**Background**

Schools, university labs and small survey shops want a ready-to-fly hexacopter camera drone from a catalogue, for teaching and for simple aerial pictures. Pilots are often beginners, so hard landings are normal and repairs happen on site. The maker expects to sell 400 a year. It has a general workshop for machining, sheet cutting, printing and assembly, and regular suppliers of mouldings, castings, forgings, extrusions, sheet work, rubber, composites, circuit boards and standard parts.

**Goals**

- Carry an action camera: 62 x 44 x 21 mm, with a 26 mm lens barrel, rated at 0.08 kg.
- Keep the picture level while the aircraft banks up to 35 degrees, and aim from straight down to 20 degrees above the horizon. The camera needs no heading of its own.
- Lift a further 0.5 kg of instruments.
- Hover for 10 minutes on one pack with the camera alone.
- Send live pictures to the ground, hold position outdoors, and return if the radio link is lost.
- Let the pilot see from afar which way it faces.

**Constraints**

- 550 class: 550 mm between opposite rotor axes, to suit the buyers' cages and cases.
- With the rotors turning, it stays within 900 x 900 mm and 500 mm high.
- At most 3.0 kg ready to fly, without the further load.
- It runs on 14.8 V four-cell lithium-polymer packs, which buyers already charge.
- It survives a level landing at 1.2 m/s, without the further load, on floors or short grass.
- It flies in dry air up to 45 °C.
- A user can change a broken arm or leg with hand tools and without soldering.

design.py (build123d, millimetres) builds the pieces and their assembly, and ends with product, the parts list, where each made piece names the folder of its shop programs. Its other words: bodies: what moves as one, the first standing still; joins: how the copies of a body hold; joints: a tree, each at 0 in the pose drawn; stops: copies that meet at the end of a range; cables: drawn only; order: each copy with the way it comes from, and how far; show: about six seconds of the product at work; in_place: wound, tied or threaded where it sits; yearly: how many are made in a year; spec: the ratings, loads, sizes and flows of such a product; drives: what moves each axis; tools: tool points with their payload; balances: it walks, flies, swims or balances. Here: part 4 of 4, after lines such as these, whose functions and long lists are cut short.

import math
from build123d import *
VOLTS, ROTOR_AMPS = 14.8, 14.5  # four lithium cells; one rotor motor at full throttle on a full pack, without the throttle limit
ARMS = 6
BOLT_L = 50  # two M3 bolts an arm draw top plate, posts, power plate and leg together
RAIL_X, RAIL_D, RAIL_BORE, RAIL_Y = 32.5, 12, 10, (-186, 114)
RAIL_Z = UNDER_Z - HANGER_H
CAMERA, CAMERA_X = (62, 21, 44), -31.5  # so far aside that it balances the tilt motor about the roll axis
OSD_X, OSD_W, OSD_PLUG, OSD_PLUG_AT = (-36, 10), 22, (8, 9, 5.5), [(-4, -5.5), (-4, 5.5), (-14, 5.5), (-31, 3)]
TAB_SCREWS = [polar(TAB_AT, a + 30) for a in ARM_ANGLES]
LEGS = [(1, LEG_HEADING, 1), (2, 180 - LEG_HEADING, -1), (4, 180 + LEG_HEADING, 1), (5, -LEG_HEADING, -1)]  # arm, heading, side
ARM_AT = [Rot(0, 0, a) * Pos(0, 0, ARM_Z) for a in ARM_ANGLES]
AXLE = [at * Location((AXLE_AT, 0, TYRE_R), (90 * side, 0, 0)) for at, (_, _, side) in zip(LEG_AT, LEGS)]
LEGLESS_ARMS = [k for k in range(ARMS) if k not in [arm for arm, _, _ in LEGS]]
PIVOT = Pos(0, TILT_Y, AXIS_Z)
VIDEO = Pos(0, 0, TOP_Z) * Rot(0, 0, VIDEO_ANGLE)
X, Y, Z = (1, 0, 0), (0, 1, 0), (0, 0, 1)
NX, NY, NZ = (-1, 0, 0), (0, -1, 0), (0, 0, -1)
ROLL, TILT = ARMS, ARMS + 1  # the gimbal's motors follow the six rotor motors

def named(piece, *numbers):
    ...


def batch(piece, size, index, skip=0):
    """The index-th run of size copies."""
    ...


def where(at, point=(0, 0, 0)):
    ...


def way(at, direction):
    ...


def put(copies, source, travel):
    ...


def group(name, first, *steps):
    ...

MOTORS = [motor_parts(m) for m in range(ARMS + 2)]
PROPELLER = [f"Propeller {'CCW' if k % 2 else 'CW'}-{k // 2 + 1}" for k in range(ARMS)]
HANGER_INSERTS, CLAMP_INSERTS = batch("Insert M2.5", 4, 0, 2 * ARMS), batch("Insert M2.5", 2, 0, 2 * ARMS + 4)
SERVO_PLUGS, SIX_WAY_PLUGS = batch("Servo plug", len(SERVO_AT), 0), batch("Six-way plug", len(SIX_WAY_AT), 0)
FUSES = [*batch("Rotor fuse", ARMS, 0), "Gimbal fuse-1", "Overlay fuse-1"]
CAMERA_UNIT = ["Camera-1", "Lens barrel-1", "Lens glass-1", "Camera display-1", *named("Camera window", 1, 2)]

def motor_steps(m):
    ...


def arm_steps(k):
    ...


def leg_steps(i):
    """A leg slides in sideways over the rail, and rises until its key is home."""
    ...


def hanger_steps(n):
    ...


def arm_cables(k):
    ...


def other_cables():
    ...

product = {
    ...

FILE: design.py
    # All eight drives are direct. A rotor motor gives 0.014 N m per A, and bears 7.5 A for good. A hover takes 4.3 N and 0.075 N m of each, at 5,500 rpm.
    # Full throttle is 8,900 rpm, 11 N and 14.5 A on a full pack of 16.8 V, and 8,050 rpm, 9 N and 12 A at 14.8 V; the flight controller holds it to 9 N. A gimbal motor gives 0.1 N m per A.
    "drives": [
        *[{"joint": f"rotor {k + 1}", "by": [MOTORS[k]["core"], MOTORS[k]["ring"]], "rated": 0.1, "peak": 0.2, "speed": 8900 * 6} for k in range(ARMS)],
        {"joint": "roll", "by": [MOTORS[ROLL]["ring"], MOTORS[ROLL]["core"]], "rated": 0.04, "peak": 0.08, "speed": 200},
        {"joint": "tilt", "by": [MOTORS[TILT]["core"], MOTORS[TILT]["ring"]], "rated": 0.04, "peak": 0.08, "speed": 200},
    ],
    "tools": [{"on": "Camera-1", "at": where(PIVOT, (CAMERA_X, 0, 0)), "payload_kg": 0.08},
              {"on": "Rail-1", "at": [RAIL_X, 0, RAIL_Z], "payload_kg": 0.5}],  # further load, shared by both rails
    "balances": True,

    # 14.8 V, about 75 A at full throttle, as the flight controller limits it, and 24 A in a hover: battery, XT90 plug, power module and power plate, on 12 AWG. Pulling the plug stops all drives; there is no main fuse.
    #   The flight controller lands the aircraft on a low pack. The pack's balance lead and thermistor serve the charger, and are not drawn
    #   Each rotor motor: three 18 AWG phase leads with bullet plugs to its speed controller, which has two 16 AWG leads with an XT30 plug to the power plate (12 A, fuse 20 A) and a signal lead from the flight controller.
    #   Gimbal board: a pair from the power plate (2.2 A, fuse 3 A), and a control lead. It drives the roll and tilt motors (three cores each), reads the sensor board and passes the video on.
    #   Overlay board: a pair from the power plate (0.6 A, fuse 1 A), video and data leads. It feeds the video transmitter and the fan.
    # 5.3 V, 2.25 A from the power module: flight controller, and from it receiver, GPS and compass, and status lamp. Arming, kill switch and failsafe come through the receiver and its two aerials.
    #   Six-way plugs: GPS and compass (5 V, ground, TX, RX, SDA, SCL), power module (5.3 V and ground twice, volts, amps), and the overlay board's rear plug (supply pair, video and its screen, TX, RX).
    # 3.3 V, 0.1 A on the gimbal board: its processor and the sensor board. 5 V, 0.1 A on each speed controller: its processor.
    "cables": [*[cable for k in range(ARMS) for cable in arm_cables(k)], *other_cables()],
    "order": [
        {"put": ["Top plate-1"]}, put(batch("Broaching nut", len(TAB_SCREWS), 0), NZ, 4),
        *[step for k in range(ARMS) for step in (arm_steps(k), put(f"@arm {k + 1}", NZ, 5), put(batch("Frame screw", 2, k), Z, 8))], put("Status lamp-1", way(ARM_AT[1], Y), 5),
        group("power", "Power plate-1", put(FUSES, Z, 5), put(batch("Arm socket", ARMS, 0), Z, 5), put("Power module-1", NZ, 5), put(batch("Frame screw", 2, 0, 20), Z, 8),
              *[step for n in range(1, 5) for step in (hanger_steps(n), put(f"@hanger {n}", NZ, 5), put(batch("Frame screw", 2, n - 1, 12), Z, 8))],
              put("Controller pad-1", Z, 5), put("Flight controller-1", Z, 5), put("Receiver-1", Z, 5), put("Aerial mount-1", NZ, 5)),
        put("@power", NZ, 25), put([bolt for k in LEGLESS_ARMS for bolt in batch("Arm bolt", 2, k)], Z, BOLT_L + 2), put(batch("Arm nut", 4, 0), NZ, 8),
        put(named("Rail", 1, 2), NY, 260), put(named("Rail collar", 1, 2), NY, 120), put(named("Collar screw", 1, 2), NZ, 10),
        group("tray", "Battery tray-1", *[step for n in (5, 6) for step in (hanger_steps(n), put(f"@hanger {n}", Z, 5))], put(batch("Tray screw", 4, 0), NZ, 8), put("Battery pad-1", NZ, 5),
              put(named("Tray clamp", 1, 2), Z, 5), put(named("Tray clamp screw", 1, 2), NZ, 22)), put("@tray", Y, 50),
        *[step for i in range(len(LEGS)) for step in leg_steps(i)],
        group("mast", "Mast socket-1", put("Mast-1", Z, 20), put("Mast cap-1", Z, 10), group("mast foot", "Mast foot-1", put("Mast dowel-1", Z, 6)), put("@mast foot", NZ, 5), put("Socket screw-1", NZ, 12)),
        group("deck", "Deck-1", put("@mast", Z, 5), put(batch("Screw M2.5x8", 3, 0), Z, 12), put(batch("Nut M2.5", 3, 0), NZ, 6),
              put("Puck base-1", Z, 5), put("GPS module-1", Z, 10), put("Gland-1", Z, 8), put("Puck lid-1", Z, 8),
              put("Video transmitter-1", Z, 5), put("Fan-1", Z, 5), put(batch("Fan screw", 4, 0), Z, 16), put("Overlay board-1", Z, 5), put(batch("Overlay plug", len(OSD_PLUG_AT), 0), Z, 5)),
        put(batch("Arm plug", ARMS, 0), Z, 10), put(SERVO_PLUGS + SIX_WAY_PLUGS, Z, 10),  # through the open top plate, with the finished deck beside it on its leads
        put("@deck", Z, 10), put([*batch("Frame screw", 5, 0, 22), "Screw M2.5x10-1"], Z, 60), put(["Antenna nut-1", "Antenna-1"], way(VIDEO, X), 10),
        group("gimbal", "Roll arm-1", motor_steps(ROLL), put(f"@motor {ROLL + 1}", Y, 22), put(MOTORS[ROLL]["screws"], NY, 16), motor_steps(TILT), put(f"@motor {TILT + 1}", X, 22), put(MOTORS[TILT]["screws"], NX, 16),
              group("hanger", "Gimbal hanger-1", put(HANGER_INSERTS, Z, 7), put("Link hub-1", Y, 10)), put("@hanger", NY, 10), put("Grub screw M3-2", NZ, 10),
              put("Gimbal board-1", Z, 5), put(batch("Spacer", 4, 0), Z, 5), put("Lower damper plate-1", Z, 5), put(batch("Hanger screw", 4, 0), Z, 14),
              group("cradle", "Cradle-1", put(named("Insert M2", 1, 2), Y, 5), put("Link hub-2", X, 10), put("Sensor board-1", Y, 5), put(named("Sensor screw", 1, 2), Y, 7), put("Camera pad-1", NY, 20), put(CAMERA_UNIT, NY, 20),
                    group("clamp", "Lens clamp-1", put(CLAMP_INSERTS, Y, 7)), put("@clamp", NY, 12), put(named("Clamp screw", 1, 2), Y, 22)),
              put("@cradle", NX, 10), put("Grub screw M3-4", NZ, 10), put(batch("Damper", 4, 0), Z, 6),
              group("suspension", "Upper damper plate-1", *[step for n, source in ((1, NY), (2, Y)) for step in (group(f"yoke {n}", f"Yoke-{n}", put(f"Insert M3-{n}", Z, 6)), put(f"@yoke {n}", source, 35))],
                    put(named("Yoke screw", 1, 2), Z, 8)), put("@suspension", Z, 6)),
        put("@gimbal", NY, 85),
        put("Battery-1", NZ, 10), {"put": named("Strap", 1, 2), "in_place": "tied"},
        put(PROPELLER, Z, 6), put(batch("Propeller screw", 2 * ARMS, 0), Z, 10), put("Battery plug-1", NZ, 10),
    ],
    "show": [
        {"move": {**{f"rotor {k + 1}": 360 * turns for k in range(ARMS)}, **aim}, "seconds": seconds, "steady": True}
        for turns, aim, seconds in ((1, {}, 1), (4, {"tilt": -90}, 1.5), (7, {"tilt": 30}, 1.5), (9, {"tilt": -15, "roll": 30}, 1), (11, {"tilt": -15, "roll": -30}, 1), (12, {"tilt": 0, "roll": 0}, 0.8))
    ],
    "spec": {"grams": 2300,
             "volts": VOLTS, "watts": 355, "run_hours": 0.17,  # in a hover
             "loads": [{"on": "Motor base-1", "newtons": 11, "way": Z},  # one rotor's full thrust, without the throttle limit
                       {"on": "Leg-1", "newtons": 90, "way": Z, "at": where(AXLE[0])}]},  # one wheel's share of a landing at 1.2 m/s
}
